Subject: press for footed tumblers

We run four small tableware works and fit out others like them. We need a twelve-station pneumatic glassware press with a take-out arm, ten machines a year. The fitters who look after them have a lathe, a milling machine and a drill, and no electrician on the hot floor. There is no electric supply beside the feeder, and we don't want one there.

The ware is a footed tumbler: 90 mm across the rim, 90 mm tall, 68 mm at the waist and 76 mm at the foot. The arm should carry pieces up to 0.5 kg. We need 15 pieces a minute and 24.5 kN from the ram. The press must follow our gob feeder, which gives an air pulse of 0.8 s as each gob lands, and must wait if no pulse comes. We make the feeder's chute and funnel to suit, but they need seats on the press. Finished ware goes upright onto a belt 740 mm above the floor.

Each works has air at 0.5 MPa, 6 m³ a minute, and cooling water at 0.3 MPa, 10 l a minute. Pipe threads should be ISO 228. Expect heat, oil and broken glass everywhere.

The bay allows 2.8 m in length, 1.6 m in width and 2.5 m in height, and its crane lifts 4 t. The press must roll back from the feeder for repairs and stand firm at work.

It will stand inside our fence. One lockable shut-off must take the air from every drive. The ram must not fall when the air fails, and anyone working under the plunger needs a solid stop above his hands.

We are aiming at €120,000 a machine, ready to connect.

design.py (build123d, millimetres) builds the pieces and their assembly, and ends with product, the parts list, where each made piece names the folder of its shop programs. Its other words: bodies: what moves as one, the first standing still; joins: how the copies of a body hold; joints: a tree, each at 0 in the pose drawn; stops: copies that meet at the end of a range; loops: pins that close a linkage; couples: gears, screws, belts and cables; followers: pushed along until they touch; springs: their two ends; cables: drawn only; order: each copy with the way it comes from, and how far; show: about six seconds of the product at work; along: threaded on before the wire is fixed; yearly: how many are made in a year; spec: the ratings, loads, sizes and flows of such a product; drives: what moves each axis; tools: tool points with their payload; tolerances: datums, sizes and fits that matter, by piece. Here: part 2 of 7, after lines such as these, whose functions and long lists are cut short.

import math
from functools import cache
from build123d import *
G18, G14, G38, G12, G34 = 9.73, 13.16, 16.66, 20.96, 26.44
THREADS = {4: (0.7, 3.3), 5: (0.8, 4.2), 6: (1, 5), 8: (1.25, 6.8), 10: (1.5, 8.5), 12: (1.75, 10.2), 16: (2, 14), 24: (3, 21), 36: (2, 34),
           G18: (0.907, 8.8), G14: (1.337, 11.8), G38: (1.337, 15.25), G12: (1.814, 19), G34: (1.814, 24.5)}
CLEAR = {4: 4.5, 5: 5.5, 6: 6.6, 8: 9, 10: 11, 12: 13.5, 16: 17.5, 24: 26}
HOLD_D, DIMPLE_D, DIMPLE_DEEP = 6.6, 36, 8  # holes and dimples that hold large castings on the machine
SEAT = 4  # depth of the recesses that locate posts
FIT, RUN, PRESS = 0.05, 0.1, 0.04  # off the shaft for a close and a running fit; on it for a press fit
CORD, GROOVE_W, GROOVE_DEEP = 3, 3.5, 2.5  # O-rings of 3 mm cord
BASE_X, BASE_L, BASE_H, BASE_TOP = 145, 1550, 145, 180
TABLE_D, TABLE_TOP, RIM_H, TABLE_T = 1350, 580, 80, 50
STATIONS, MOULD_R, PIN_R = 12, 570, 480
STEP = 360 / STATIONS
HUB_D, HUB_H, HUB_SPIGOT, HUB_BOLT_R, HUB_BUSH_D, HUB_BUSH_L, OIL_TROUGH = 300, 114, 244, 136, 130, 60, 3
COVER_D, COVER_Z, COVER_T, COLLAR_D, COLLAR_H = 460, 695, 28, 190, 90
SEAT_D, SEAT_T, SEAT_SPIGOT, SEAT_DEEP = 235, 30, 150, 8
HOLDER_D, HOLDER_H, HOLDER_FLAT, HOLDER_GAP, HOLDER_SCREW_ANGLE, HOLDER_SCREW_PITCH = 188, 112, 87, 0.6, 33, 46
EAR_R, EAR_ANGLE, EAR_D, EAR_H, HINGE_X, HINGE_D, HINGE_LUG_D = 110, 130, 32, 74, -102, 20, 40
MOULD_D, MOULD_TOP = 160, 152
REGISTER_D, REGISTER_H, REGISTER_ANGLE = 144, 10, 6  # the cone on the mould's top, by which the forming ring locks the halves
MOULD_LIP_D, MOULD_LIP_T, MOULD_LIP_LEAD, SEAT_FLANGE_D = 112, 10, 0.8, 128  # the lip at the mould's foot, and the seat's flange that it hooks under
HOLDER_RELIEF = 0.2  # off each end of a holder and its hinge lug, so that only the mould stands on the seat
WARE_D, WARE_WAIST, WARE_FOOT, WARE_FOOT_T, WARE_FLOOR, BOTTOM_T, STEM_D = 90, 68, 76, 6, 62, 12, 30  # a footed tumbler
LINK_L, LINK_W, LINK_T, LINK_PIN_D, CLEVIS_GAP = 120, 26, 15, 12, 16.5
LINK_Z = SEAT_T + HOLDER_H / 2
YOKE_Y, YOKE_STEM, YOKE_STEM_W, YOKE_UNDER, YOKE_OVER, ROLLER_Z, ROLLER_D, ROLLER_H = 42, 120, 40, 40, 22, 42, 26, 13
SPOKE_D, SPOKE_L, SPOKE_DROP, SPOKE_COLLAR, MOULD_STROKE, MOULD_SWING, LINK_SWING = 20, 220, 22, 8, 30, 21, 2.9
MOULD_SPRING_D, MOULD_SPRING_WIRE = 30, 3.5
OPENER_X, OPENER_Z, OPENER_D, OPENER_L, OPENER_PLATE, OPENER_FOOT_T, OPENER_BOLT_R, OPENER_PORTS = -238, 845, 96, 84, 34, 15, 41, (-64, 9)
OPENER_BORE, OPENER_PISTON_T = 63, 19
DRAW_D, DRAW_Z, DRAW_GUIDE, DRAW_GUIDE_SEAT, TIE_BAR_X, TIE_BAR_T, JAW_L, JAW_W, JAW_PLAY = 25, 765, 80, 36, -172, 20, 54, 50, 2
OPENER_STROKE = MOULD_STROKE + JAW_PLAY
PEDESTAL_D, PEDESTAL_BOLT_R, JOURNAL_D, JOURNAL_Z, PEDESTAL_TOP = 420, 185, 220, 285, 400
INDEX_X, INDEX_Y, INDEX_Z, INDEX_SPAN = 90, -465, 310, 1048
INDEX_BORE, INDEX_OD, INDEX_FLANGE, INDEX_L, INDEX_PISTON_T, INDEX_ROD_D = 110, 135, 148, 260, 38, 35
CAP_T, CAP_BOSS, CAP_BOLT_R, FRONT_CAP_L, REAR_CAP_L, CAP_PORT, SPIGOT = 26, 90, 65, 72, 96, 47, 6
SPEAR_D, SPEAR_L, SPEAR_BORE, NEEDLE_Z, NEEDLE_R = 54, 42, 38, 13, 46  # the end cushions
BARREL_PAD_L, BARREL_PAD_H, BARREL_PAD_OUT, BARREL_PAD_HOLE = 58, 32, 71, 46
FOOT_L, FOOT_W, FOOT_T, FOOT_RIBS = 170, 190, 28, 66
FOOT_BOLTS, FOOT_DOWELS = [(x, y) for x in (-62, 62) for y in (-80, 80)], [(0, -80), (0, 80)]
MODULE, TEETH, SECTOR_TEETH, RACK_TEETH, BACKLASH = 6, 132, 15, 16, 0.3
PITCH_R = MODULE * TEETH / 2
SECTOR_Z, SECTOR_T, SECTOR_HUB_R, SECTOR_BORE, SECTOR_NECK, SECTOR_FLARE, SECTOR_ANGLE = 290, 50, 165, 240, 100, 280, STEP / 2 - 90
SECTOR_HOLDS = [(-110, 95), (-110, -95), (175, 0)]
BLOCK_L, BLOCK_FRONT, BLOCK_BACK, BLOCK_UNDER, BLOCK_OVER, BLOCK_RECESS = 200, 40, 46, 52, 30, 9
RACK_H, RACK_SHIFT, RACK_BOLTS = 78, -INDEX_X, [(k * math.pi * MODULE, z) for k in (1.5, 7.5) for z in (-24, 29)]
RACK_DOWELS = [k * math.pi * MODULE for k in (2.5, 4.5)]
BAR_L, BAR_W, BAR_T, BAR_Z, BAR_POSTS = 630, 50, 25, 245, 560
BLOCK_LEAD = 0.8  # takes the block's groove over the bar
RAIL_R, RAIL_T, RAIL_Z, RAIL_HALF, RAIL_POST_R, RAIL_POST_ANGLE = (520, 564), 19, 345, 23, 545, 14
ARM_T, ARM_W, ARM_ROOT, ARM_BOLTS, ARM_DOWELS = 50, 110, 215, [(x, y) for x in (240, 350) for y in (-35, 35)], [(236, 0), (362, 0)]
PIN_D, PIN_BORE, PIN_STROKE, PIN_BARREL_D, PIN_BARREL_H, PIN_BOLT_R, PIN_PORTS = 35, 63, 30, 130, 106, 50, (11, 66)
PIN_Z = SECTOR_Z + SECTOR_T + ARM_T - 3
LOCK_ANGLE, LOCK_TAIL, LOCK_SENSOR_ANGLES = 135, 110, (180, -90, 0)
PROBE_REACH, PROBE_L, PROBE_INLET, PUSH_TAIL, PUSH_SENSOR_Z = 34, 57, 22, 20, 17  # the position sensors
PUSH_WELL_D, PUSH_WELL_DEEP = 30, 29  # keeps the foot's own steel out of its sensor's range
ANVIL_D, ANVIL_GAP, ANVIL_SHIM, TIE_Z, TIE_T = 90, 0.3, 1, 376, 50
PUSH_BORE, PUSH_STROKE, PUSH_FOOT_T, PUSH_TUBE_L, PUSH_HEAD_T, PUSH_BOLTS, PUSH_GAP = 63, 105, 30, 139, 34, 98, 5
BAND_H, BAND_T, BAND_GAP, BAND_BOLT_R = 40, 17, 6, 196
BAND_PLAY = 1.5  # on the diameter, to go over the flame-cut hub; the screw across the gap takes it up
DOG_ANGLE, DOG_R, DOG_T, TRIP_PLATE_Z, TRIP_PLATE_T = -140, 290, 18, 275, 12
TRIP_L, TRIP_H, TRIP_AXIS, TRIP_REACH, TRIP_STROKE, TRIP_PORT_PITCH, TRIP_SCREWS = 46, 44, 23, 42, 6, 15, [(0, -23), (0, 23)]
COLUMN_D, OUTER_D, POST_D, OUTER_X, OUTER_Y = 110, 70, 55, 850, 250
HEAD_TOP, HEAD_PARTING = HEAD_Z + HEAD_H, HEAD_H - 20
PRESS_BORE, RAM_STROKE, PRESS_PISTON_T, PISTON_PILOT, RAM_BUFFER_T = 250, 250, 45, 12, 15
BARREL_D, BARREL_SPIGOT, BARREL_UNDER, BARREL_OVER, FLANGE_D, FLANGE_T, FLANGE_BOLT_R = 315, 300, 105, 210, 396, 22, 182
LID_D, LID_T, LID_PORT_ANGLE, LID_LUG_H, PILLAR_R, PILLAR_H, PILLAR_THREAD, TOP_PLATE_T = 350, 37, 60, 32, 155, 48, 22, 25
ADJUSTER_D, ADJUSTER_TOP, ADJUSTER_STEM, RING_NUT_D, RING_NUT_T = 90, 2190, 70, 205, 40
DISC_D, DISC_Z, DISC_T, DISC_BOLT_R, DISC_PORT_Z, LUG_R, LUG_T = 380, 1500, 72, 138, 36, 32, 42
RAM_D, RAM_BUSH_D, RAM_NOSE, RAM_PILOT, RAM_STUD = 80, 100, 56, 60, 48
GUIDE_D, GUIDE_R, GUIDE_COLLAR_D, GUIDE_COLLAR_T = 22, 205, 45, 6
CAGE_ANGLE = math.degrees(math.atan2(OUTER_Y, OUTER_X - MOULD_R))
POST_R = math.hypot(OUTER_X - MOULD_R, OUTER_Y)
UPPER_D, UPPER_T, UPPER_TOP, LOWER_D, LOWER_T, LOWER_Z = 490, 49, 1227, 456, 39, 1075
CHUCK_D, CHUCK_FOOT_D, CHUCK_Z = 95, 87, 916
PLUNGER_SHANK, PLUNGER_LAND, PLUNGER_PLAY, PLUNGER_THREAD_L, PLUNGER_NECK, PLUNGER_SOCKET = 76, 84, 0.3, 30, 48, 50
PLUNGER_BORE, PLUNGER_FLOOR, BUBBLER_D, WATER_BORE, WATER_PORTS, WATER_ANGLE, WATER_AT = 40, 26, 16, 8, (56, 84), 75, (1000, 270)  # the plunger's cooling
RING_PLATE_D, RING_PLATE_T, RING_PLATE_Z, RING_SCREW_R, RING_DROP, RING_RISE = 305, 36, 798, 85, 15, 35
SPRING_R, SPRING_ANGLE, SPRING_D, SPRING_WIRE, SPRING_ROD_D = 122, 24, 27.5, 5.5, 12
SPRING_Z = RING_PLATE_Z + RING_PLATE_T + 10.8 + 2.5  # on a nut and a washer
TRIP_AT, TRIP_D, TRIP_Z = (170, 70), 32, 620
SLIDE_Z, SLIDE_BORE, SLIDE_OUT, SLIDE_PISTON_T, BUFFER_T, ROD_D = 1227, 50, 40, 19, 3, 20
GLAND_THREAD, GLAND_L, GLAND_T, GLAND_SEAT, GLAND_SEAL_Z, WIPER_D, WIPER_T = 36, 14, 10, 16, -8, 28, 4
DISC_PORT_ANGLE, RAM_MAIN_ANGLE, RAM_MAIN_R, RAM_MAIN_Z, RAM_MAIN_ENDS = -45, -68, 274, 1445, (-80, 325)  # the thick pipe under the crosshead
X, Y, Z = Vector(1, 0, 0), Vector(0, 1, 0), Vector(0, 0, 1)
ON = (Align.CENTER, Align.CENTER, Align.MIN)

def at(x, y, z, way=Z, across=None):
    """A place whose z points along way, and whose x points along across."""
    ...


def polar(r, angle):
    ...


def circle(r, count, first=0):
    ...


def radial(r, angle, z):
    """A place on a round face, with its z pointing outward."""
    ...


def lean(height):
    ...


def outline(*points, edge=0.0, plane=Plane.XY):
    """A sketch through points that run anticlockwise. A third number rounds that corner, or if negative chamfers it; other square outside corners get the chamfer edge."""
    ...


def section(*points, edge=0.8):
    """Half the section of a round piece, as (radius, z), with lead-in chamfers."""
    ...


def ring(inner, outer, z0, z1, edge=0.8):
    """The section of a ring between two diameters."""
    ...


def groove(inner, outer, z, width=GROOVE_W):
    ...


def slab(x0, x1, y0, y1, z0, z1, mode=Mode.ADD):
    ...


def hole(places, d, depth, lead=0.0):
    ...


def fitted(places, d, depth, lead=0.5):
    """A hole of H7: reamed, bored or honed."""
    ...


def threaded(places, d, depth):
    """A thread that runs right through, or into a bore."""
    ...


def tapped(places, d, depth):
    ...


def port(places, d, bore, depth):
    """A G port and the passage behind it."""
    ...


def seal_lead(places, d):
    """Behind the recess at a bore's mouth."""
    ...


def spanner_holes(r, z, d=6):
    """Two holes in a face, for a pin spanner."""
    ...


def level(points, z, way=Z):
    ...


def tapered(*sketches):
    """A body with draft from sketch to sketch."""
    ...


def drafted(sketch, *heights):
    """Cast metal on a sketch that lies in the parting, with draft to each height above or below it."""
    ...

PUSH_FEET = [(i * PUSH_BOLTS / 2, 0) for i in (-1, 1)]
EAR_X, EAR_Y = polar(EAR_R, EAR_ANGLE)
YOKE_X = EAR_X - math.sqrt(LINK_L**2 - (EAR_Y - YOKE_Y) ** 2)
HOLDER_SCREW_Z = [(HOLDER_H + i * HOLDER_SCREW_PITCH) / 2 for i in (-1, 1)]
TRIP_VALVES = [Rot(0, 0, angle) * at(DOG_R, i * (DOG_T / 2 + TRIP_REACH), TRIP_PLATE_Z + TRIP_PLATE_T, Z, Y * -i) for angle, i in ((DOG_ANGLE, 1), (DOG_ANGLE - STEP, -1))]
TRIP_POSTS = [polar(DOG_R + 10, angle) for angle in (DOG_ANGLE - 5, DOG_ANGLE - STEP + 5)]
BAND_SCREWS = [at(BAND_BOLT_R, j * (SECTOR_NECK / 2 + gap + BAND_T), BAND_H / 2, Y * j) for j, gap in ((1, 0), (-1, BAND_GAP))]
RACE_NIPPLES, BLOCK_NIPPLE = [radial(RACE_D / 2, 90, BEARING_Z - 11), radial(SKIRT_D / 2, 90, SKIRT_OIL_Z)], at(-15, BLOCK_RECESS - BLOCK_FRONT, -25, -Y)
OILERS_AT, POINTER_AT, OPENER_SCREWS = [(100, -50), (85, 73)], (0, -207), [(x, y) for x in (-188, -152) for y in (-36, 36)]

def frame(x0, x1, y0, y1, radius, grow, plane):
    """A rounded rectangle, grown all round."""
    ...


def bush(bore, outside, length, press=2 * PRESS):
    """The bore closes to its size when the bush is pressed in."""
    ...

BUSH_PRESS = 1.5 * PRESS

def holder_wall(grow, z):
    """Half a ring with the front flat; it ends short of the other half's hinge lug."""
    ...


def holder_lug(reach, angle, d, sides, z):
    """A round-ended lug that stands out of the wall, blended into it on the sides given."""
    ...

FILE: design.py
def make_mould_holder():
    """One half, which swings half a mould; the other is the same piece upside down. x points away from the table's axis."""
    lug = HOLDER_H / 2 - 2 * HOLDER_RELIEF
    with BuildPart() as holder:
        extrude(holder_wall(0, HOLDER_RELIEF), HOLDER_H - 2 * HOLDER_RELIEF)
        extrude(holder_lug(EAR_R, EAR_ANGLE, EAR_D, (-1, 1), (HOLDER_H - EAR_H) / 2), EAR_H)
        extrude(holder_lug(-HINGE_X, 180, HINGE_LUG_D, (-1,), HOLDER_RELIEF), lug)
        Cylinder(MOULD_D / 2, HOLDER_H, align=ON, mode=Mode.SUBTRACT)
        with Locations((HINGE_X + HINGE_LUG_D / 2 - 0.5, 0)):
            Cylinder(60, HOLDER_H, align=(Align.MIN, Align.CENTER, Align.MIN), mode=Mode.SUBTRACT)  # clears the other half of the mould as it swings
        with Locations(radial(HOLDER_D / 2 + 1, EAR_ANGLE, HOLDER_H / 2)):
            Box(CLEVIS_GAP, 2 * EAR_D, 2 * EAR_D, align=ON, mode=Mode.SUBTRACT)
        fitted([at(HINGE_X, 0, HOLDER_RELIEF, -Z)], HINGE_D, lug)
        fitted([(EAR_X, EAR_Y, (HOLDER_H + EAR_H) / 2)], LINK_PIN_D, EAR_H)
        hole([radial(HOLDER_D / 2, HOLDER_SCREW_ANGLE, z) for z in HOLDER_SCREW_Z], CLEAR[6], 15, 3.9)
        hole([radial(HOLDER_D / 2, 90, HOLDER_H / 2)], 10, 15)  # for a drift that frees the mould
    return holder.part


def register(depth):
    """The radius of the cone between mould and forming ring, so far under the mould's top."""
    return REGISTER_D / 2 + depth * math.tan(math.radians(REGISTER_ANGLE))


def make_mould():
    """One half; it is tapped for either holder. The halves part to free the tumbler's foot, and as they shut, their lips slide under the seat's flange."""
    shoulder, waist = MOULD_TOP - REGISTER_H, WARE_FLOOR + WARE_FOOT_T
    lip, roof = SEAT_T + MOULD_LIP_T, WARE_FLOOR - BOTTOM_T + 0.5
    with BuildPart() as mould:
        revolve(section((MOULD_LIP_D / 2, SEAT_T), (MOULD_D / 2, SEAT_T), (MOULD_D / 2, shoulder), (register(REGISTER_H), shoulder), (register(0), MOULD_TOP), (WARE_D / 2, MOULD_TOP, 0),
                        (WARE_WAIST / 2, waist, 0), (WARE_FOOT / 2, waist), (WARE_FOOT / 2, roof, 0),
                        (SEAT_FLANGE_D / 2, roof), (SEAT_FLANGE_D / 2, lip), (MOULD_LIP_D / 2, lip, -MOULD_LIP_LEAD)), Axis.Z, 180)
        tapped([radial(MOULD_D / 2, angle, SEAT_T + z) for angle in (HOLDER_SCREW_ANGLE, 180 - HOLDER_SCREW_ANGLE) for z in HOLDER_SCREW_Z], 6, 14)
    return mould.part


def make_mould_bottom():
    stem, head = STEM_D / 2 - RUN, WARE_FOOT / 2 - RUN
    with BuildPart() as bottom:
        revolve(section((0, 2 - RIM_H), (stem, 2 - RIM_H), (stem, WARE_FLOOR - BOTTOM_T), (head, WARE_FLOOR - BOTTOM_T), (head, WARE_FLOOR, -0.3), (0, WARE_FLOOR)), Axis.Z)
    return bottom.part


HINGE_STUD, SPOKE_STUD = 26, 22


def make_hinge_pin():
    r, neck = (HINGE_D - RUN) / 2, HOLDER_H + 0.5
    with BuildPart() as pin:
        revolve(section((0, -HINGE_STUD), (8, -HINGE_STUD, -1.5), (8, 0), (r, 0, -0.3), (r, neck), (16, neck), (16, neck + 12, -2), (0, neck + 12)), Axis.Z)
        groove(13, 16.5, -2, 4)
        hole([radial(16, 90, neck + 6)], 5, 32)  # for a tommy bar
    return pin.part


def make_mould_link():
    with BuildPart() as link:
        with BuildSketch(Plane.XY.offset(-LINK_T / 2)):
            SlotCenterPoint((LINK_L / 2, 0), (LINK_L, 0), LINK_W)
        extrude(amount=LINK_T)
        fitted([(x, 0, LINK_T / 2) for x in (0, LINK_L)], LINK_PIN_D, LINK_T)
    return link.part


def yoke_casting(stock=0):
    """Parted at its underside."""
    arm, stem, end, under = YOKE_Y + 17, YOKE_STEM_W / 2, -YOKE_STEM - 4, Plane.XY.offset(-YOKE_UNDER)
    height = ROLLER_Z - YOKE_OVER + stock
    with BuildPart() as yoke:
        drafted(outline((end, -stem, 3), (-19, -stem, 4), (-19, -arm, 16), (19, -arm, 16), (19, arm, 16), (-19, arm, 16), (-19, stem, 4), (end, stem, 3), plane=under), YOKE_UNDER + YOKE_OVER)
        with Locations((0, 0, YOKE_OVER)):
            Cone(16, 16 - 2 * lean(height), height, align=ON)
    return yoke.part


YOKE_FLOOR = YOKE_Y - LINK_W / 2 - 3


def make_mould_yoke():
    """Slides on its spoke, with a clevis for each link and a roller for the opener; the origin lies between the links' eyes."""
    with BuildPart() as yoke:
        add(yoke_casting())
        slab(-2 * YOKE_STEM, -YOKE_STEM, -YOKE_Y, YOKE_Y, -YOKE_UNDER, YOKE_OVER, Mode.SUBTRACT)
        with Locations(*[at(0, side * YOKE_FLOOR, 0, Y * side) for side in (-1, 1)]):
            Box(60, CLEVIS_GAP, 60, align=ON, mode=Mode.SUBTRACT)
        fitted([at(-YOKE_STEM, 0, -SPOKE_DROP, -X)], SPOKE_D, YOKE_STEM + 19)
        fitted([(0, side * YOKE_Y, YOKE_OVER) for side in (-1, 1)], LINK_PIN_D, YOKE_OVER + YOKE_UNDER)
        tapped([(0, 0, ROLLER_Z)], 10, 24)
    return yoke.part


def make_spoke():
    """Stands out of the hub and guides a yoke; its collar seats the spring."""
    r = (SPOKE_D - RUN) / 2
    with BuildPart() as spoke:
        revolve(section((0, -SPOKE_STUD), (8, -SPOKE_STUD, -1.5), (8, 0), (15, 0), (15, SPOKE_COLLAR), (r, SPOKE_COLLAR), (r, SPOKE_L), (0, SPOKE_L)), Axis.Z)
        groove(13, 16.5, -2, 4)
        hole([radial(r, 0, 24)], 6, SPOKE_D)  # for a tommy bar
    return spoke.part


MOULD_SPRING_L = MOULD_R + YOKE_X - YOKE_STEM - HUB_D / 2 - SPOKE_COLLAR


def make_mould_spring():
    """Keeps the mould shut with 200 N."""
    return coil(MOULD_SPRING_D, MOULD_SPRING_WIRE, MOULD_SPRING_L)


# ---------------------------------------------------------------- mould opener

OPENER_SOLE, DRAW_DROP, OPENER_ROOM = COVER_Z + COVER_T - OPENER_Z, OPENER_Z - DRAW_Z, SPIGOT + OPENER_STROKE + OPENER_PISTON_T
JAW_X = -MOULD_R - YOKE_X
OPENER_ROD_L, DRAW_ROD_L = TIE_BAR_X - OPENER_X + OPENER_ROOM - OPENER_PISTON_T, TIE_BAR_X - JAW_X - JAW_L / 2
OPENER_STUDS, DRAW_STUDS = (OPENER_PISTON_T, TIE_BAR_T + 15), (24, TIE_BAR_T + 15)


def make_opener_bracket():
    """Stands on the hub cover, closes the opener's cylinder and carries the draw rod's guide; the origin is on the cylinder's axis, at the barrel."""
    r, ends = OPENER_D / 2, [at(0, 0, 0, -X), at(OPENER_PLATE, 0, 0, X)]
    with BuildPart() as bracket:
        extrude(outline((-r, OPENER_SOLE), (r, OPENER_SOLE), (r, r, r - 1), (-r, r, r - 1), plane=Plane.YZ), OPENER_PLATE)
        slab(0, 98, -r, r, OPENER_SOLE, OPENER_SOLE + OPENER_FOOT_T)
        rod(ends[0], OPENER_BORE - RUN, 0, SPIGOT)
        tapped(ends[1:], GLAND_THREAD, GLAND_SEAT)
        hole(ends[1:], 30, OPENER_PLATE + SPIGOT)
        hole([ends[1] * Pos(x, y) for x, y in circle(OPENER_BOLT_R, 4, 45)], CLEAR[6], OPENER_PLATE)
        port([at(OPENER_PORTS[1], -r, 0, -Y)], G18, 6, r)
        fitted([at(0, 0, -DRAW_DROP, -X)], DRAW_GUIDE_SEAT, OPENER_PLATE)
        hole([(x - OPENER_X, y, OPENER_SOLE + OPENER_FOOT_T) for x, y in OPENER_SCREWS], CLEAR[8], OPENER_FOOT_T)
    return bracket.part


def make_draw_guide():
    seat = (DRAW_GUIDE_SEAT + BUSH_PRESS) / 2
    with BuildPart() as guide:
        revolve(section((0, 1 - OPENER_PLATE), (seat, 1 - OPENER_PLATE), (seat, 0), (23, 0), (23, DRAW_GUIDE, -3), (0, DRAW_GUIDE)), Axis.Z)
        fitted([(0, 0, DRAW_GUIDE)], DRAW_D, DRAW_GUIDE + OPENER_PLATE - 1, 0)
    return guide.part


def make_opener_barrel():
    """z points to its closed end, and the port faces x."""
    r, bore, recess = OPENER_D / 2, OPENER_BORE / 2, OPENER_ROOM + 14
    with BuildPart() as barrel:
        revolve(section((bore + GROOVE_DEEP, 0, 0), (r, 0), (r, OPENER_L, 9), (0, OPENER_L), (0, recess), (17, recess), (17, OPENER_ROOM), (bore, OPENER_ROOM), (bore, GROOVE_W, 0), (bore + GROOVE_DEEP, GROOVE_W)), Axis.Z)
        seal_lead([at(0, 0, 0, -Z)], OPENER_BORE)
        tapped(level(circle(OPENER_BOLT_R, 4, 45), 0, -Z), 6, 14)
        port([radial(r, 0, -OPENER_PORTS[0])], G18, 6, r - 12)
    return barrel.part


def make_opener_piston():
    return piston(OPENER_BORE, OPENER_PISTON_T, 12)


def make_opener_rod():
    return piston_rod(ROD_D, OPENER_ROD_L, 12, *OPENER_STUDS)


def make_draw_rod():
    return piston_rod(DRAW_D, DRAW_ROD_L, 12, *DRAW_STUDS)


def make_tie_bar():
    """Joins the opener's piston rod to the draw rod under it."""
    with BuildPart() as bar:
        with BuildSketch():
            SlotCenterPoint((DRAW_DROP / 2, 0), (DRAW_DROP, 0), 36)
        extrude(amount=TIE_BAR_T)
        hole([(x, 0, TIE_BAR_T) for x in (0, DRAW_DROP)], 12.5, TIE_BAR_T)
    return bar.part


def make_opener_hook():
    """Each yoke's roller runs in behind its jaw at the take-out station; z = 0 at the draw rod."""
    foot, jaw, half = TABLE_TOP + LINK_Z + ROLLER_Z + 2 - DRAW_Z, -ROLLER_D / 2 - JAW_PLAY, JAW_L / 2
    with BuildPart() as hook:
        extrude(outline((-half, foot), (half, foot), (half, 17, 4), (-4, 17, 12), (-half, -12, 12), plane=Plane.XZ), JAW_W / 2, both=True)
        slab(jaw, half, -JAW_W, JAW_W, foot, foot + ROLLER_H + 1, Mode.SUBTRACT)
        tapped([at(half, 0, 0, X)], 12, DRAW_STUDS[0] + 3)
    return hook.part


# ---------------------------------------------------------------- index drive


def wedge(half, wide, stock):
    """Gives the ends of a casting along x their draft from a parting at y = 0."""
    x, tip = half + stock, half + stock + lean(wide)
    return Solid.extrude(outline((-x, -wide), (x, -wide), (tip, 0), (x, wide), (-x, wide), (-tip, 0), plane=Plane.XY.offset(-200)).face(), Z * 400)


def index_barrel_casting(stock=0):
    """Along x, with its foot below."""
    half, r, flange, sole = INDEX_L / 2, INDEX_OD / 2, INDEX_FLANGE / 2, BASE_TOP - INDEX_Z
    wide, slope = FOOT_W / 2, lean(FOOT_W / 2)
    with BuildPart() as barrel:
        revolve(outline((-half - 2 * stock, 0), (half + 2 * stock, 0), (half + 2 * stock, flange), (half - 20, flange), (half - 26, r), (26 - half, r), (20 - half, flange), (-half - 2 * stock, flange)), Axis.X)
        if stock:
            add(wedge(half, flange + 1, stock), mode=Mode.INTERSECT)
        for side in (-1, 1):
            face = lambda y, x0, x1, z0, z1: outline((x0, z0), (x1, z0), (x1, z1), (x0, z1), plane=Plane.XZ.offset(-side * y))
            add(tapered(face(0, -FOOT_L / 2 - slope, FOOT_L / 2 + slope, sole - stock * 1.8, sole + FOOT_T + slope), face(wide, -FOOT_L / 2, FOOT_L / 2, sole - stock, sole + FOOT_T)))
            add(tapered(face(0, -FOOT_L / 2 + 4, FOOT_L / 2 - 4, sole + 10, -30), face(36, -FOOT_L / 2 + 5, FOOT_L / 2 - 5, sole + 11, -31)))
            for x in (-FOOT_RIBS / 2, FOOT_RIBS / 2):
                add(tapered(face(0, x - 9, x + 9, sole + 12, -18), face(wide - 12, x - 7, x + 7, sole + 14, -22)))
            pad = sorted((side * (half - BARREL_PAD_L), side * (half - 6)))
            add(tapered(*[frame(*pad, -BARREL_PAD_H / 2, BARREL_PAD_H / 2, 10, lean(BARREL_PAD_OUT - y), Plane.XZ.offset(y)) for y in (INDEX_BORE / 2, BARREL_PAD_OUT)]))
    return barrel.part


def make_index_barrel():
    half, sole = INDEX_L / 2, BASE_TOP - INDEX_Z
    ends = [at(i * half, 0, 0, X * i) for i in (-1, 1)]
    with BuildPart() as barrel:
        add(index_barrel_casting())
        hole(ends[:1], INDEX_BORE, INDEX_L)
        hole(ends, INDEX_BORE + 2 * GROOVE_DEEP, GROOVE_W)
        seal_lead(ends, INDEX_BORE)
        tapped([at(i * (half - BARREL_PAD_HOLE), -BARREL_PAD_OUT, 0, -Y) for i in (-1, 1)], 6, 8)  # for pipe clips
        tapped([end * Pos(x, y) for end in ends for x, y in circle(CAP_BOLT_R, 4, 45)], 8, 16.5)
        hole(level(FOOT_BOLTS, sole + FOOT_T + 2), CLEAR[12], FOOT_T + 2)
        hole(level(FOOT_BOLTS, sole + FOOT_T + 2), 22, 4)
        fitted(level(FOOT_DOWELS, sole + FOOT_T + 1), 12, FOOT_T + 1, 1.3)  # reamed together with the base
    return barrel.part


def index_cap(*nose):
    """z points away from the barrel; the port and the cushion needle face x."""
    spigot, recess, needle = (INDEX_BORE - RUN) / 2, SPEAR_D / 2 + 0.25, radial(INDEX_FLANGE / 2, 0, NEEDLE_Z)
    with BuildPart() as cap:
        revolve(section((recess, -SPIGOT), (spigot, -SPIGOT), (spigot, 0), (INDEX_FLANGE / 2, 0), (INDEX_FLANGE / 2, CAP_T, -2), (CAP_BOSS / 2, CAP_T), *nose, (recess, CAP_PORT + 3)), Axis.Z)
        groove(SPEAR_D - 1, SPEAR_D + 2 * GROOVE_DEEP, 0)
        hole(level(circle(CAP_BOLT_R, 4, 45), CAP_T), CLEAR[8], CAP_T)
        slab(CAP_BOSS / 2 - 3, CAP_BOSS, -30, 30, CAP_PORT - 17, CAP_PORT + 60, Mode.SUBTRACT)
        threaded([radial(CAP_BOSS / 2 - 3, 0, CAP_PORT - 5)], G14, 20)
        port([needle], G14, 10, INDEX_FLANGE / 2 - NEEDLE_R + 6)
        hole([needle], 5, (INDEX_FLANGE - SPEAR_D) / 2)  # the needle's seat, on to the recess
        hole([at(NEEDLE_R, 0, -SPIGOT, -Z)], 6, SPIGOT + NEEDLE_Z)  # from the cushion's room
    return cap.part


def make_front_cap():
    """Bronze, so that it guides the rod itself."""
    with BuildPart() as cap:
        add(index_cap((CAP_BOSS / 2, FRONT_CAP_L, -3), (INDEX_ROD_D / 2, FRONT_CAP_L), (INDEX_ROD_D / 2, CAP_PORT + 3)))
        groove(INDEX_ROD_D - 1, INDEX_ROD_D + 2 * GROOVE_DEEP, FRONT_CAP_L - 8)
    return cap.part


def make_rear_cap():
    return index_cap((CAP_BOSS / 2, FRONT_CAP_L, -3), (30, FRONT_CAP_L), (30, REAR_CAP_L, -3), (8, REAR_CAP_L), (8, CAP_PORT + 3, 0))


def piston(bore, thick, thread, cord=CORD):
    with BuildPart() as disc:
        revolve(ring(thread, bore - RUN, 0, thick), Axis.Z)
        groove(bore - 2 * cord * GROOVE_DEEP / CORD, bore + 1, thick / 2, cord * GROOVE_W / CORD)
        spanner_holes((bore + thread) / 4 - 2, thick, 5 if cord == CORD else 12)
    return disc.part

def piston_rod(d, length, thread, under, over, tommy=0):
    """A ground rod from z = 0 to length, with a threaded stud under it and, if over is given, one above; tommy is the size of a hole for a tommy bar."""
    r, t, pitch = (d - FIT) / 2, thread / 2, THREADS[thread][0]
    top = [(r, length), (t, length), (t, length + over, -0.7 * pitch), (0, length + over)] if over else [(r, length), (0, length)]
    with BuildPart() as bar:
        revolve(section((0, -under), (t, -under, -0.7 * pitch), (t, 0), (r, 0), *top, edge=0.5), Axis.Z)
        for z in [-pitch] + [length + pitch] * bool(over):
            groove(thread - 1.5 * pitch, thread + 0.5, z, 2 * pitch)
        if tommy:
            hole([radial(r, 0, 15)], tommy, d)
    return bar.part


INDEX_ROD_L = (INDEX_SPAN - INDEX_PISTON_T - BLOCK_L) / 2


def make_index_piston():
    """Near each end of the stroke a spear shuts the cap's recess; the air that it traps leaves by the cap's needle, and brakes the table to under 0.1 m/s."""
    r, spear, top = (INDEX_BORE - RUN) / 2, (SPEAR_D - RUN) / 2, INDEX_PISTON_T + SPEAR_L
    with BuildPart() as disc:
        revolve(section((0, -SPEAR_L), (spear, -SPEAR_L, -2), (spear, 0), (r, 0), (r, INDEX_PISTON_T), (spear, INDEX_PISTON_T), (spear, top, -2), (0, top)), Axis.Z)
        groove(INDEX_BORE - 2 * GROOVE_DEEP, INDEX_BORE + 1, INDEX_PISTON_T / 2)
        hole([at(0, 0, -SPEAR_L, -Z), at(0, 0, top)], SPEAR_BORE, SPEAR_L, 0.5)
        threaded([(0, 0, INDEX_PISTON_T)], 24, INDEX_PISTON_T)
        spanner_holes(42, INDEX_PISTON_T, 8)
    return disc.part


def make_index_rod():
    return piston_rod(INDEX_ROD_D, INDEX_ROD_L, 24, INDEX_PISTON_T, INDEX_PISTON_T, tommy=10)


RACK_MID = (BLOCK_OVER - BLOCK_UNDER) / 2 + 2


def make_index_block():
    """The crosshead between the two rods."""
    roof, half = BAR_Z + BAR_T - RUN - INDEX_Z, BLOCK_L / 2
    with BuildPart() as block:
        extrude(outline((-half, -27), (28 - half, -BLOCK_FRONT), (half - 36, -BLOCK_FRONT), (half, -27), (half, BLOCK_BACK), (-half, BLOCK_BACK), plane=Plane.XY.offset(-BLOCK_UNDER)), BLOCK_UNDER + BLOCK_OVER)
        slab(-BLOCK_L, BLOCK_L, -BAR_W / 2, BAR_W / 2, -BLOCK_UNDER, roof, Mode.SUBTRACT)
        chamfer(block.edges().filter_by(Axis.X).group_by(Axis.Z)[0].sort_by(Axis.Y)[1:3], BLOCK_LEAD)
        slab(-50, 39, -BLOCK_FRONT, BLOCK_RECESS - BLOCK_FRONT, -BLOCK_UNDER, BLOCK_OVER, Mode.SUBTRACT)
        tapped([at(i * BLOCK_L / 2, 0, 0, X * i) for i in (-1, 1)], 24, INDEX_PISTON_T + 4)
        hole([at(RACK_SHIFT + x, -BLOCK_FRONT, RACK_MID + z, -Y) for x, z in RACK_BOLTS], CLEAR[8], BLOCK_FRONT + BLOCK_BACK)
        fitted([at(RACK_SHIFT + x, BLOCK_BACK, RACK_MID, Y) for x in RACK_DOWELS], 10, 18)
        tapped([BLOCK_NIPPLE], 6, 8)
        hole([BLOCK_NIPPLE], 4, BLOCK_FRONT - 6)
        hole([at(BLOCK_NIPPLE.position.X, 0, roof, -Z)], 4, BLOCK_NIPPLE.position.Z - roof + 2)  # grease for the slide bar
    return block.part


def make_rack():
    """The pitch line is the x axis, and the teeth point to y."""
    pitch, slope, back = math.pi * MODULE, math.tan(math.radians(20)), INDEX_Y + BLOCK_BACK + PITCH_R
    half, end = (pitch / 2 - BACKLASH) / 2, RACK_TEETH * pitch / 2
    tooth = [(half + 1.25 * MODULE * slope, -1.25 * MODULE), (half - MODULE * slope, MODULE)]
    teeth = [(end - (k + 0.5) * pitch + side * x, y) for k in range(RACK_TEETH) for side in (1, -1) for x, y in tooth[::side]]
    with BuildPart() as rack:
        extrude(outline((-end, back), (end, back), (end, -1.25 * MODULE), *teeth, (-end, -1.25 * MODULE), plane=Plane.XY.offset(-RACK_H / 2)), RACK_H)
        tapped([at(x, back, z, -Y) for x, z in RACK_BOLTS], 8, 16.5)
        fitted([at(x, back, 0, -Y) for x in RACK_DOWELS], 10, 13)
    return rack.part


def sector_blank():
    """A round hub, a neck, and the rim that takes the teeth."""
    tip, half, neck = PITCH_R + MODULE, SECTOR_TEETH * 180 / TEETH, SECTOR_NECK / 2
    left = [polar(tip, half), polar(PITCH_R - 40, half), (SECTOR_FLARE, neck), (math.sqrt(SECTOR_HUB_R**2 - neck**2), neck)]
    right = [(x, -y) for x, y in left]
    with BuildSketch() as blank:
        with BuildLine():
            ThreePointArc(right[0], (tip, 0), left[0])
            Polyline(*left)
            ThreePointArc(left[-1], (-SECTOR_HUB_R, 0), right[-1])
            Polyline(*right)
        make_face()
        fillet([v for v in vertices() if abs(abs(v.Y) - neck) < 0.01], 3)
    return blank.sketch


def make_sector():
    """Involute teeth, module 6."""
    base, root = PITCH_R * math.cos(math.radians(20)), PITCH_R - 1.25 * MODULE
    involute = lambda r: math.degrees(math.tan(math.acos(base / r)) - math.acos(base / r))
    gap = lambda r: 90 / TEETH + math.degrees(BACKLASH / 2 / PITCH_R) - involute(PITCH_R) + involute(r)
    radii = (root, PITCH_R, PITCH_R + MODULE + 1)
    with BuildSketch() as gaps:
        with BuildLine():
            flanks = [[polar(r, side * gap(r)) for r in radii] for side in (-1, 1)]
            for flank in flanks:
                ThreePointArc(*flank)
            Line(flanks[0][0], flanks[1][0])
            Line(flanks[0][-1], flanks[1][-1])
        make_face()
    with BuildPart() as sector:
        extrude(sector_blank(), SECTOR_T)
        for k in range(SECTOR_TEETH + 1):
            extrude(gaps.sketch.rotate(Axis.Z, (k - SECTOR_TEETH / 2) * 360 / TEETH), SECTOR_T, dir=Z, mode=Mode.SUBTRACT)
        fitted([(0, 0, SECTOR_T)], SECTOR_BORE, SECTOR_T)
        hole(level(SECTOR_HOLDS, SECTOR_T), HOLD_D, SECTOR_T)
        tapped(level(ARM_BOLTS, SECTOR_T), 12, 26)
        tapped([at(BAND_BOLT_R, j * SECTOR_NECK / 2, BAND_H / 2, Y * j) for j in (-1, 1)], 12, 27)
        fitted(level(ARM_DOWELS, SECTOR_T), 16, 22)
    return sector.part


def make_sector_bush():
    bore, seat = JOURNAL_D / 2 + PRESS, SECTOR_BORE / 2 + PRESS
    with BuildPart() as sleeve:
        revolve(section((bore, JOURNAL_Z - SECTOR_Z), (135, JOURNAL_Z - SECTOR_Z), (135, 0), (seat, 0), (seat, SECTOR_T), (bore, SECTOR_T)), Axis.Z)
    return sleeve.part


def make_trip_band():
    """A strap round the sector's hub, bolted to one side of the neck and drawn tight at the other. Its dog, flame hardened on both faces, meets a valve at each end of the swing."""
    r, bore, slit = SECTOR_HUB_R + BAND_T, SECTOR_HUB_R + BAND_PLAY / 2, SECTOR_NECK + BAND_GAP
    with BuildPart() as band:
        with BuildSketch():
            Circle(r)
            with Locations((BAND_BOLT_R - 20, -BAND_GAP / 2)):
                RectangleRounded(74, slit + 2 * BAND_T, 4)
            with PolarLocations((r + DOG_R) / 2, 1, DOG_ANGLE - SECTOR_ANGLE):
                RectangleRounded(DOG_R - r + 28, DOG_T, 4)
            fillet([v for v in vertices() if abs(math.hypot(v.X, v.Y) - r) < 0.01], 5)
            Circle(bore, mode=Mode.SUBTRACT)
            with Locations((r, -BAND_GAP / 2)):
                Rectangle(r, slit, mode=Mode.SUBTRACT)
            fillet([v for v in vertices() if abs(math.hypot(v.X, v.Y) - bore) < 0.01 and v.X > 0], 5)
        extrude(amount=BAND_H)
        hole(BAND_SCREWS, CLEAR[12], BAND_T)
    return band.part


def make_trip_plate():
    """Carries the two trip valves; x and y as the machine's."""
    with BuildPart() as plate:
        with BuildSketch():
            SlotArc(CenterArc((0, 0), DOG_R + 5, DOG_ANGLE - STEP - 9, STEP + 18), 68)
        extrude(amount=TRIP_PLATE_T)
        hole(level(TRIP_POSTS, TRIP_PLATE_T), CLEAR[10], TRIP_PLATE_T, 6)
        threaded([Pos(0, 0, -TRIP_PLATE_Z) * valve * Pos(x, y) for valve in TRIP_VALVES for x, y in TRIP_SCREWS], 5, TRIP_PLATE_T)
    return plate.part


def make_pin_arm():
    with BuildPart() as arm:
        with BuildSketch():
            add(outline((ARM_ROOT, -ARM_W / 2, 12), (PIN_R, -ARM_W / 2), (PIN_R, ARM_W / 2), (ARM_ROOT, ARM_W / 2, 12)))
            with Locations((PIN_R, 0)):
                Circle(72)
            fillet([v for v in vertices() if 400 < v.X < PIN_R], 14)
        extrude(amount=ARM_T)
        slab(PITCH_R - 14, PIN_R + 80, -80, 80, 0, RAIL_Z + RAIL_T + RUN - SECTOR_Z - SECTOR_T, Mode.SUBTRACT)
        hole([(PIN_R, 0, ARM_T)], PIN_BARREL_D, 3)
        threaded([(PIN_R + x, y, ARM_T) for x, y in circle(PIN_BOLT_R, 4, 45)], 8, ARM_T)
        hole(level(ARM_BOLTS, ARM_T), CLEAR[12], ARM_T)
        fitted(level(ARM_DOWELS, ARM_T), 16, ARM_T)
    return arm.part


def make_pin_barrel():
    r, room = (PIN_BARREL_D - RUN) / 2, 40 + PIN_STROKE
    with BuildPart() as barrel:
        revolve(section((35.5, 0, 0), (r, 0), (r, PIN_BARREL_H, -2), (PIN_D / 2, PIN_BARREL_H), (PIN_D / 2, room), (PIN_BORE / 2, room), (PIN_BORE / 2, GROOVE_DEEP), (35.5, GROOVE_DEEP)), Axis.Z)
        groove(PIN_D - 1, PIN_D + 2 * GROOVE_DEEP, PIN_BARREL_H - 10)
        hole(level(circle(PIN_BOLT_R, 4, 45), PIN_BARREL_H), CLEAR[8], PIN_BARREL_H)
        hole(level(circle(PIN_BOLT_R, 4, 45), PIN_BARREL_H), 15, 12)
        port([radial(r, 180, z) for z in PIN_PORTS], G18, 4, 38)
    return barrel.part


def make_index_pin():
    """Drive pin and lock pin, each with its piston."""
    r, disc = (PIN_D - FIT) / 2, (PIN_BORE - RUN) / 2
    with BuildPart() as pin:
        revolve(section((0, 0), (18, 0), (18, 12), (disc, 12), (disc, 30), (22, 30), (22, 40), (r, 40), (r, PIN_BARREL_H - 8), (r - 2, PIN_BARREL_H), (0, PIN_BARREL_H)), Axis.Z)
        groove(PIN_BORE - 2 * GROOVE_DEEP, PIN_BORE + 1, 21)
        tapped([at(0, 0, 0, -Z)], 12, 24)  # for the lock pin's flag screw
    return pin.part


def make_lock_stand():
    """The lock pin's flag screw hangs in its well; the screw's head stands before the three sensors only when the pin is home."""
    top, r = PIN_Z - BASE_TOP + SEAT, (ANVIL_D - RUN) / 2
    with BuildPart() as stand:
        revolve(section((0, 0), (r, 0), (r, top - 60), (72, top - 30), (72, top + 3), (PIN_BARREL_D / 2, top + 3), (PIN_BARREL_D / 2, top), (0, top)), Axis.Z)
        tapped([at(0, 0, 0, -Z)], 24, 50)
        tapped(level(circle(PIN_BOLT_R, 4, 45), top), 8, 20)
        hole([(0, 0, top)], 25, LOCK_TAIL + 17)
        threaded([radial(r, angle, top + PIN_STROKE - LOCK_TAIL) for angle in LOCK_SENSOR_ANGLES], 12, PROBE_REACH + 1)
    return stand.part


def make_slide_bar():
    with BuildPart() as bar:
        Box(BAR_L, BAR_W - RUN, BAR_T - 2 * RUN, align=ON)
        hole([(i * BAR_POSTS / 2, 0, BAR_T) for i in (-1, 1)], CLEAR[12], BAR_T)
    return bar.part


def spacer(bore, d, length):
    with BuildPart() as sleeve:
        revolve(ring(bore, d, 0, length, 0.5), Axis.Z)
    return sleeve.part


def make_bar_post():
    return spacer(CLEAR[12], 40, BAR_Z - BASE_TOP)


def make_curved_rail():
    """About the table's axis, with its middle on x."""
    with BuildPart() as rail:
        with BuildSketch():
            SlotArc(CenterArc((0, 0), sum(RAIL_R) / 2, 2 - RAIL_HALF, 2 * RAIL_HALF - 4), RAIL_R[1] - RAIL_R[0])
        extrude(amount=RAIL_T)
        hole([(*polar(RAIL_POST_R, i * RAIL_POST_ANGLE), RAIL_T) for i in (-1, 1)], CLEAR[10], RAIL_T, 6)
    return rail.part


def deck_post(height):
    with BuildPart() as post:
        revolve(section((0, -20), (6, -20, -1.2), (6, 0), (14, 0), (14, 70), (11, 73), (11, height), (0, height)), Axis.Z)
        groove(9.4, 12.5, -1.75, 3.5)
        tapped([(0, 0, height)], 10, 24)
        hole([radial(14, 0, 35)], 8, 28)  # for a tommy bar
    return post.part


def make_rail_post():
    return deck_post(RAIL_Z - BASE_TOP)


def make_trip_post():
    return deck_post(TRIP_PLATE_Z - BASE_TOP)


ANVIL_Z = BASE_TOP - SEAT + ANVIL_SHIM


def make_anvil():
    """Takes the press's force off the table; the shim under it sets the gap. The tie keeps it down, and between two stations it lifts out of its recess for another shim."""
    top, r, step = TABLE_TOP - RIM_H - ANVIL_GAP - ANVIL_Z, (ANVIL_D - RUN) / 2, TIE_Z - ANVIL_Z
    with BuildPart() as anvil:
        revolve(section((0, 0), (r, 0), (r, step), (40 - FIT, step), (40 - FIT, top, -3), (0, top)), Axis.Z)
    return anvil.part


def make_anvil_tie():
    """Steadies the anvil from the guide post."""
    with BuildPart() as tie:
        with BuildSketch():
            with Locations((POST_R / 2, 0)):
                SlotCenterToCenter(POST_R, 110)
        extrude(amount=TIE_T)
        fitted([(0, 0, TIE_T)], 80, TIE_T)
        fitted([(POST_R, 0, TIE_T)], POST_D, TIE_T)
        threaded([at(POST_R, -55, TIE_T / 2, -Y)], 12, 55)
    return tie.part


# ---------------------------------------------------------------- push-up


def push_plate(thick, spigot_z):
    with BuildPart() as plate:
        with BuildSketch():
            RectangleRounded(120, 84, 8)
        extrude(amount=thick)
        with Locations((0, 0, spigot_z)):
            Cylinder((PUSH_BORE - RUN) / 2, SPIGOT, align=ON)
        hole(level(PUSH_FEET, thick), CLEAR[10], thick)
    return plate.part


def make_push_up_foot():
    with BuildPart() as foot:
        add(push_plate(PUSH_FOOT_T, PUSH_FOOT_T))
        hole([(0, 0, PUSH_FOOT_T + SPIGOT)], PUSH_WELL_D, PUSH_WELL_DEEP)
        port([at(0, 42, 16, Y)], G18, 5, 42)
        threaded([at(0, -42, PUSH_SENSOR_Z, -Y)], 12, PROBE_REACH)
    return foot.part


def make_push_up_head():
    with BuildPart() as head:
        add(push_plate(PUSH_HEAD_T, -SPIGOT))
        hole([(0, 0, PUSH_HEAD_T)], 30, PUSH_HEAD_T + SPIGOT)
        tapped([(0, 0, PUSH_HEAD_T)], GLAND_THREAD, GLAND_SEAT)
        port([at(0, 42, 10, Y)], G18, 5, 42)
    return head.part


def make_push_up_barrel():
    with BuildPart() as barrel:
        revolve(ring(PUSH_BORE, 75, 0, PUSH_TUBE_L, 0.5), Axis.Z)
        for z in (GROOVE_W / 2, PUSH_TUBE_L - GROOVE_W / 2):
            groove(PUSH_BORE - 1, PUSH_BORE + 2 * GROOVE_DEEP, z)
        seal_lead([at(0, 0, 0, -Z), at(0, 0, PUSH_TUBE_L)], PUSH_BORE)
    return barrel.part


def make_push_up_pillar():
    return spacer(CLEAR[10], 22, PUSH_TUBE_L)


PUSH_PISTON_T = PUSH_TUBE_L - 2 * SPIGOT - PUSH_STROKE
PUSH_PISTON_Z = BASE_TOP + PUSH_FOOT_T + SPIGOT


def make_push_up_piston():
    return piston(PUSH_BORE, PUSH_PISTON_T, 12)


def make_push_up_rod():
    """Its stud runs on through the piston, and stands before the sensor in the foot when the rod is clear of the table."""
    return piston_rod(ROD_D, TABLE_TOP - RIM_H + 2 - PUSH_GAP - PUSH_PISTON_Z - PUSH_PISTON_T, 12, PUSH_PISTON_T + PUSH_TAIL, 0)


def plug(bore):
    """M36 x 2, with two spanner flats."""
    with BuildPart() as gland:
        revolve(section((bore / 2, -GLAND_L), (GLAND_THREAD / 2, -GLAND_L, -1.4), (GLAND_THREAD / 2, 0), (25, 0), (25, GLAND_T), (bore / 2, GLAND_T)), Axis.Z)
        groove(33, 37, -2, 4)
        for side in (-1, 1):
            slab(side * 33 - 10, side * 33 + 10, -30, 30, 3, GLAND_T, Mode.SUBTRACT)
    return gland.part


def make_gland():
    with BuildPart() as gland:
        add(plug(ROD_D))
        groove(ROD_D - 1, ROD_D + 2 * GROOVE_DEEP, GLAND_SEAL_Z)
        groove(ROD_D - 1, WIPER_D, GLAND_T - WIPER_T / 2, WIPER_T)
    return gland.part


def make_lift_plug():
    return plug(0)


# ---------------------------------------------------------------- press cylinder and spring cage


def make_press_barrel():
    r, bore, recess, spigot = BARREL_D / 2, PRESS_BORE / 2, PRESS_BORE / 2 + GROOVE_DEEP, (BARREL_SPIGOT - 2 * RUN) / 2
    with BuildPart() as barrel:
        revolve(section((recess, -BARREL_UNDER, 0), (spigot, -BARREL_UNDER), (spigot, 0), (FLANGE_D / 2, 0), (FLANGE_D / 2, FLANGE_T), (r, FLANGE_T), (r, BARREL_OVER), (recess, BARREL_OVER, 0),
                        (recess, BARREL_OVER - GROOVE_W), (bore, BARREL_OVER - GROOVE_W), (bore, GROOVE_W - BARREL_UNDER), (recess, GROOVE_W - BARREL_UNDER)), Axis.Z)
        seal_lead([at(0, 0, BARREL_OVER)], PRESS_BORE)
        with BuildSketch(Plane.XY.offset(BARREL_OVER - LID_LUG_H)):
            Circle(r + 8)
            with PolarLocations(LID_D / 2 - 15, 6, 30):
                Rectangle(40, 48)
            Circle(LID_D / 2, mode=Mode.INTERSECT)
            fillet([v for v in vertices() if math.hypot(v.X, v.Y) < r + 9], 8)
            Circle(r - 5, mode=Mode.SUBTRACT)
        extrude(amount=LID_LUG_H)
        hole(level(circle(FLANGE_BOLT_R, 6), FLANGE_T), CLEAR[16], FLANGE_T)
        tapped(level(circle(PILLAR_R, 6, 30), BARREL_OVER), 12, PILLAR_THREAD + 3)
        tapped(level(circle(DISC_BOLT_R, 6, 30), -BARREL_UNDER, -Z), 12, 24)
    return barrel.part


DISC_NECK = HEAD_TOP - BARREL_UNDER - DISC_Z


def disc_casting(stock=0):
    r, neck = DISC_D / 2, BARREL_SPIGOT / 2 - 2
    top = [(neck + stock * 1.5, DISC_T), (neck + stock, DISC_NECK + SPIGOT + stock), (0, DISC_NECK + SPIGOT + stock)]
    lug = lambda g, z: outline((r - 20, -LUG_R - g), (GUIDE_R + LUG_R + g, -LUG_R - g, LUG_R - 2), (GUIDE_R + LUG_R + g, LUG_R + g, LUG_R - 2), (r - 20, LUG_R + g), plane=Plane.XY.offset(z))
    with BuildPart() as disc:
        revolve(section((0, -stock), (r + lean(stock), -stock), (r - lean(DISC_T), DISC_T, 4), *top, edge=0), Axis.Z)
        with Locations(*[Rot(0, 0, CAGE_ANGLE + 120 * k) for k in range(3)]):
            add(tapered(lug(lean(stock), -stock), lug(-lean(LUG_T), LUG_T)))
    return disc.part


def make_head_disc():
    """The press cylinder's lower cover, with lugs for the three guide rods."""
    top = DISC_NECK + SPIGOT
    with BuildPart() as disc:
        add(disc_casting())
        groove(PRESS_BORE - RUN, BARREL_SPIGOT, top, 2 * SPIGOT)
        fitted([at(0, 0, 0, -Z)], RAM_BUSH_D, 100, 0.8)
        hole([(0, 0, top)], 90, top)
        hole(level(circle(DISC_BOLT_R, 6, 30), top), CLEAR[12], top)
        hole(level(circle(GUIDE_R, 3, CAGE_ANGLE), LUG_T), 16.5, LUG_T)
        port([radial(DISC_D / 2, DISC_PORT_ANGLE, DISC_PORT_Z)], G34, 18, DISC_D / 2 - 72)
        hole([(*polar(90, DISC_PORT_ANGLE), top)], 18, top - DISC_PORT_Z)
    return disc.part


def make_ram_bush():
    with BuildPart() as sleeve:
        add(bush(RAM_D, RAM_BUSH_D, 100))
        for z in (12, 88):
            groove(RAM_D - 1, RAM_D + 2 * GROOVE_DEEP, z)
    return sleeve.part


def make_cylinder_lid():
    spigot = (PRESS_BORE - RUN) / 2
    with BuildPart() as lid:
        revolve(section((ADJUSTER_STEM / 2, -SPIGOT), (spigot, -SPIGOT), (spigot, 0), (LID_D / 2, 0), (LID_D / 2, LID_T, -3), (ADJUSTER_STEM / 2, LID_T)), Axis.Z)
        groove(ADJUSTER_STEM - 1, ADJUSTER_STEM + 2 * GROOVE_DEEP, 12)
        hole([(0, 0, LID_T)], ADJUSTER_D + 2, 15, 0.8)  # room for the adjuster's thread
        hole(level(circle(PILLAR_R, 6, 30), LID_T), CLEAR[12], LID_T)
        port([radial(LID_D / 2, LID_PORT_ANGLE, 17.5)], G34, 18, 95)
        hole([at(*polar(100, LID_PORT_ANGLE), -SPIGOT, -Z)], 18, SPIGOT + 17.5)
    return lid.part


def make_top_plate():
    """M90 x 4 for the adjuster."""
    with BuildPart() as plate:
        revolve(ring(ADJUSTER_D, LID_D, 0, TOP_PLATE_T, 2), Axis.Z)
        hole(level(circle(PILLAR_R, 6, 30), TOP_PLATE_T), CLEAR[12], TOP_PLATE_T, 6.7)
    return plate.part


def make_ring_nut():
    """Locks the adjuster; M90 x 4, with holes for a tommy bar."""
    with BuildPart() as nut:
        revolve(ring(ADJUSTER_D, RING_NUT_D, 0, RING_NUT_T, 2), Axis.Z)
        hole([radial(RING_NUT_D / 2, 36 * k + 18, RING_NUT_T / 2) for k in range(10)], 14, 16)
    return nut.part


PISTON_Z = HEAD_TOP - BARREL_UNDER + SPIGOT + 2
ADJUSTER_Z = PISTON_Z + PRESS_PISTON_T + RAM_STROKE + RAM_BUFFER_T
TOP_PLATE_Z = HEAD_TOP + BARREL_OVER + LID_T + PILLAR_H


def make_adjuster():
    """The buffer on its tip ends the ram's upstroke, which it can shorten by 60 mm."""
    stem, shoulder, top = (ADJUSTER_STEM - RUN) / 2, TOP_PLATE_Z - 3 - ADJUSTER_Z, ADJUSTER_TOP - ADJUSTER_Z
    with BuildPart() as screw:
        revolve(section((0, 0), (stem, 0, -2), (stem, shoulder), (ADJUSTER_D / 2, shoulder, -2.5), (ADJUSTER_D / 2, top, -2.5), (0, top)), Axis.Z)
        spanner_holes(28, top, 12)
        tapped([at(0, 0, 0, -Z)], 10, 22)
    return screw.part


def make_press_piston():
    with BuildPart() as disc:
        add(piston(PRESS_BORE, PRESS_PISTON_T, RAM_STUD, 6))
        fitted([at(0, 0, 0, -Z)], RAM_PILOT, PISTON_PILOT, 0.8)
    return disc.part


def make_ram():
    """M56 x 4 nose, M48 x 3 into the piston; pilots centre the upper plate and the piston."""
    r, length, pilot, nose = (RAM_D - FIT) / 2, PISTON_Z - UPPER_TOP, (RAM_PILOT - FIT) / 2, LOWER_Z - 48 - UPPER_TOP
    step, top = length + PISTON_PILOT - 1, length + PRESS_PISTON_T
    with BuildPart() as ram:
        revolve(section((0, nose), (RAM_NOSE / 2, nose, -2.5), (RAM_NOSE / 2, 9 - UPPER_T), (pilot, 9 - UPPER_T), (pilot, 0), (r, 0), (r, length, -2), (pilot, length), (pilot, step), (RAM_STUD / 2, step),
                        (RAM_STUD / 2, top, -2), (0, top)), Axis.Z)
        groove(RAM_NOSE - 6, RAM_NOSE + 1, 5 - UPPER_T, 8)
        groove(RAM_STUD - 4.5, RAM_STUD + 1, step + 3, 6)
    return ram.part


GUIDE_FOOT = LOWER_Z - GUIDE_COLLAR_T
GUIDE_STUDS = GUIDE_COLLAR_T + 20, LUG_T + 20


def make_guide_rod():
    """A buffer on a thick washer at its foot stops the ram when there is no glass to do it."""
    return piston_rod(GUIDE_D, DISC_Z - GUIDE_FOOT, 16, *GUIDE_STUDS)


def cage_outline(d):
    """A round plate with an arm to the guide post, which lies on x."""
    with BuildSketch() as plate:
        Circle(d / 2)
        with Locations((POST_R / 2, 0)):
            SlotCenterToCenter(POST_R, 110)
        fillet([v for v in vertices() if v.X < POST_R - 1 and abs(abs(v.Y) - 55) < 0.1], 40)
    return plate.sketch


def make_upper_plate():
    with BuildPart() as plate:
        extrude(cage_outline(UPPER_D), UPPER_T)
        fitted([(0, 0, UPPER_T)], RAM_PILOT, UPPER_T, 1)
        fitted([(POST_R, 0, UPPER_T)], POST_D + 5, UPPER_T, 1)
        fitted(level(circle(GUIDE_R, 3), UPPER_T), GUIDE_D + 3, UPPER_T)
    return plate.part


def make_lower_plate():
    with BuildPart() as plate:
        extrude(cage_outline(LOWER_D), LOWER_T)
        hole([(0, 0, LOWER_T)], RAM_NOSE + 0.5, LOWER_T, 1)
        hole([(POST_R, 0, LOWER_T)], POST_D + 1, LOWER_T, 1)
        hole(level(circle(GUIDE_R, 3), LOWER_T), GUIDE_D + 0.5, LOWER_T)
        hole(level(circle(SPRING_R, 4, SPRING_ANGLE - CAGE_ANGLE), LOWER_T), SPRING_ROD_D + 0.5, LOWER_T)
        tapped([Rot(0, 0, -CAGE_ANGLE) * at(*TRIP_AT, 0, -Z)], 12, 22)
    return plate.part


def make_ram_nut():
    height = UPPER_TOP - UPPER_T - LOWER_Z - LOWER_T
    with BuildPart() as nut:
        revolve(ring(RAM_NOSE, 126, 0, height, 1.5), Axis.Z)
        with PolarLocations(68, 8):
            with Locations((0, 0, -1)):
                Cylinder(13, height - 15, align=ON, mode=Mode.SUBTRACT)  # flutes for a hook spanner
    return nut.part


PLUNGER_TIP, PLUNGER_SHOULDER, PLUNGER_SEAL_Z = WARE_FLOOR + 8 - MOULD_TOP, CHUCK_Z - TABLE_TOP - MOULD_TOP, PLUNGER_SOCKET - 7


def make_plunger_holder():
    """M56 x 4 at both ends. Water goes in at the upper port and down the bubbler tube, and leaves by the lower one; the ram is turned in its plates until they face the back."""
    top, r, foot, roof = LOWER_Z - CHUCK_Z, CHUCK_FOOT_D / 2, at(0, 0, 0, -Z), at(0, 0, PLUNGER_SOCKET, -Z)
    (outlet_z, inlet_z), gallery = WATER_PORTS, (BUBBLER_D + PLUNGER_BORE) / 4
    with BuildPart() as holder:
        revolve(section((0, 0), (r, 0), (r, top - 32), (CHUCK_D / 2, top - 28), (CHUCK_D / 2, top), (0, top)), Axis.Z)
        hole([(0, 0, top)], RAM_NOSE, 64, 0.8)
        hole([(0, 0, top)], 50, 67)
        groove(RAM_NOSE - 1, RAM_NOSE + 2, top - 59, 10)
        hole([foot], RAM_NOSE, PLUNGER_THREAD_L + 8, 0.8)
        groove(RAM_NOSE - 1, RAM_NOSE + 2, PLUNGER_THREAD_L + 4, 8)
        fitted([foot], PLUNGER_NECK, PLUNGER_SOCKET, 0)
        groove(PLUNGER_NECK - 1, PLUNGER_NECK + 2 * GROOVE_DEEP, PLUNGER_SEAL_Z)
        port([roof], G14, WATER_BORE, inlet_z - PLUNGER_SOCKET + 2)
        port([radial(r, WATER_ANGLE, inlet_z)], G14, WATER_BORE, r + 2)
        hole([at(*polar(gallery, WATER_ANGLE), PLUNGER_SOCKET, -Z)], WATER_BORE, outlet_z - PLUNGER_SOCKET + 4)
        port([radial(r, WATER_ANGLE, outlet_z)], G14, WATER_BORE, r - gallery)
        hole([radial(r, WATER_ANGLE + side * 90, 70) for side in (-1, 1)], 14, 14)  # for a hook spanner
    return holder.part


def make_plunger():
    """Hollow to its nose: 6 l of water a minute take up to 7 kW from it. z = 0 at the mould's top."""
    land, shank, neck = (PLUNGER_LAND - PLUNGER_PLAY) / 2, PLUNGER_SHANK / 2, (PLUNGER_NECK - FIT) / 2
    stud, top = PLUNGER_SHOULDER + PLUNGER_THREAD_L, PLUNGER_SHOULDER + PLUNGER_SOCKET - 1
    with BuildPart() as plunger:
        revolve(section((0, PLUNGER_TIP), (WARE_WAIST / 2 - 2, PLUNGER_TIP, 8), (land, 0), (land, 68), (shank, 78), (shank, PLUNGER_SHOULDER), (RAM_NOSE / 2, PLUNGER_SHOULDER),
                        (RAM_NOSE / 2, stud, -2.5), (neck, stud), (neck, top, -1.5), (0, top)), Axis.Z)
        groove(RAM_NOSE - 6, RAM_NOSE + 1, PLUNGER_SHOULDER + 4, 8)
        hole([(0, 0, top)], PLUNGER_BORE, top - PLUNGER_TIP - PLUNGER_FLOOR)
        hole([radial(shank, 90, PLUNGER_SHOULDER - 25)], 8, 8)  # for a hook spanner
    return plunger.part


def make_bubbler_tube():
    """Plays the water on the floor of the plunger's bore; z points down."""
    r, bore, length = BUBBLER_D / 2, WATER_BORE / 2, PLUNGER_SOCKET + PLUNGER_SHOULDER - PLUNGER_TIP - PLUNGER_FLOOR - 6
    with BuildPart() as tube:
        revolve(section((bore, -10, 0), (G14 / 2, -10), (G14 / 2, 0), (r, 0, -0.3), (r, length), (bore, length, 0)), Axis.Z)
        groove(11.2, 13.5, -1.5, 3)
    return tube.part


def make_ring_plate():
    with BuildPart() as plate:
        revolve(section((50, 0), (RING_PLATE_D / 2, 0), (RING_PLATE_D / 2, RING_PLATE_T, -2), (66, RING_PLATE_T), (66, RING_PLATE_T + 14, -2), (50, RING_PLATE_T + 14)), Axis.Z)
        tapped(level(circle(SPRING_R, 4, SPRING_ANGLE), RING_PLATE_T), 12, 24)
        hole(level(circle(RING_SCREW_R, 4, SPRING_ANGLE + 45), RING_PLATE_T), CLEAR[10], RING_PLATE_T)
    return plate.part

def make_forming_ring():
    """Its cone goes over the mould's, and holds the halves shut against the glass."""
    top, skirt = RING_PLATE_Z - TABLE_TOP - MOULD_TOP, REGISTER_H - 1
    with BuildPart() as former:
        revolve(section((PLUNGER_LAND / 2, 0, -0.3), (register(0) + FIT, 0), (register(skirt) + FIT, -skirt, -0.5), (84, -skirt), (84, 8), (92, 26), (118, 36), (118, top), (50 - FIT, top), (50 - FIT, top + 6), (PLUNGER_LAND / 2, top + 6)), Axis.Z)
        tapped(level(circle(RING_SCREW_R, 4, SPRING_ANGLE + 45), top), 10, 20)
    return former.part


SPRING_ROD_Z = RING_PLATE_Z + RING_PLATE_T - 20
SPRING_ROD_L = LOWER_Z + LOWER_T + RING_DROP + 13.5 - SPRING_ROD_Z


def make_spring_rod():
    """M12 at both ends."""
    with BuildPart() as bar:
        revolve(ring(0, SPRING_ROD_D, 0, SPRING_ROD_L, 1.2), Axis.Z)
    return bar.part


def coil(outer, wire, length):
    with BuildPart() as spring:
        revolve(ring(outer - 2 * wire, outer, 0, length, 0), Axis.Z)
    return spring.part


def make_cage_spring():
    return coil(SPRING_D, SPRING_WIRE, LOWER_Z - SPRING_Z)


def make_trip_rod():
    """Stands before the ram sensor until the plunger is out of the mould."""
    return piston_rod(TRIP_D, LOWER_Z - TRIP_Z, 12, 18, 0, tommy=6)
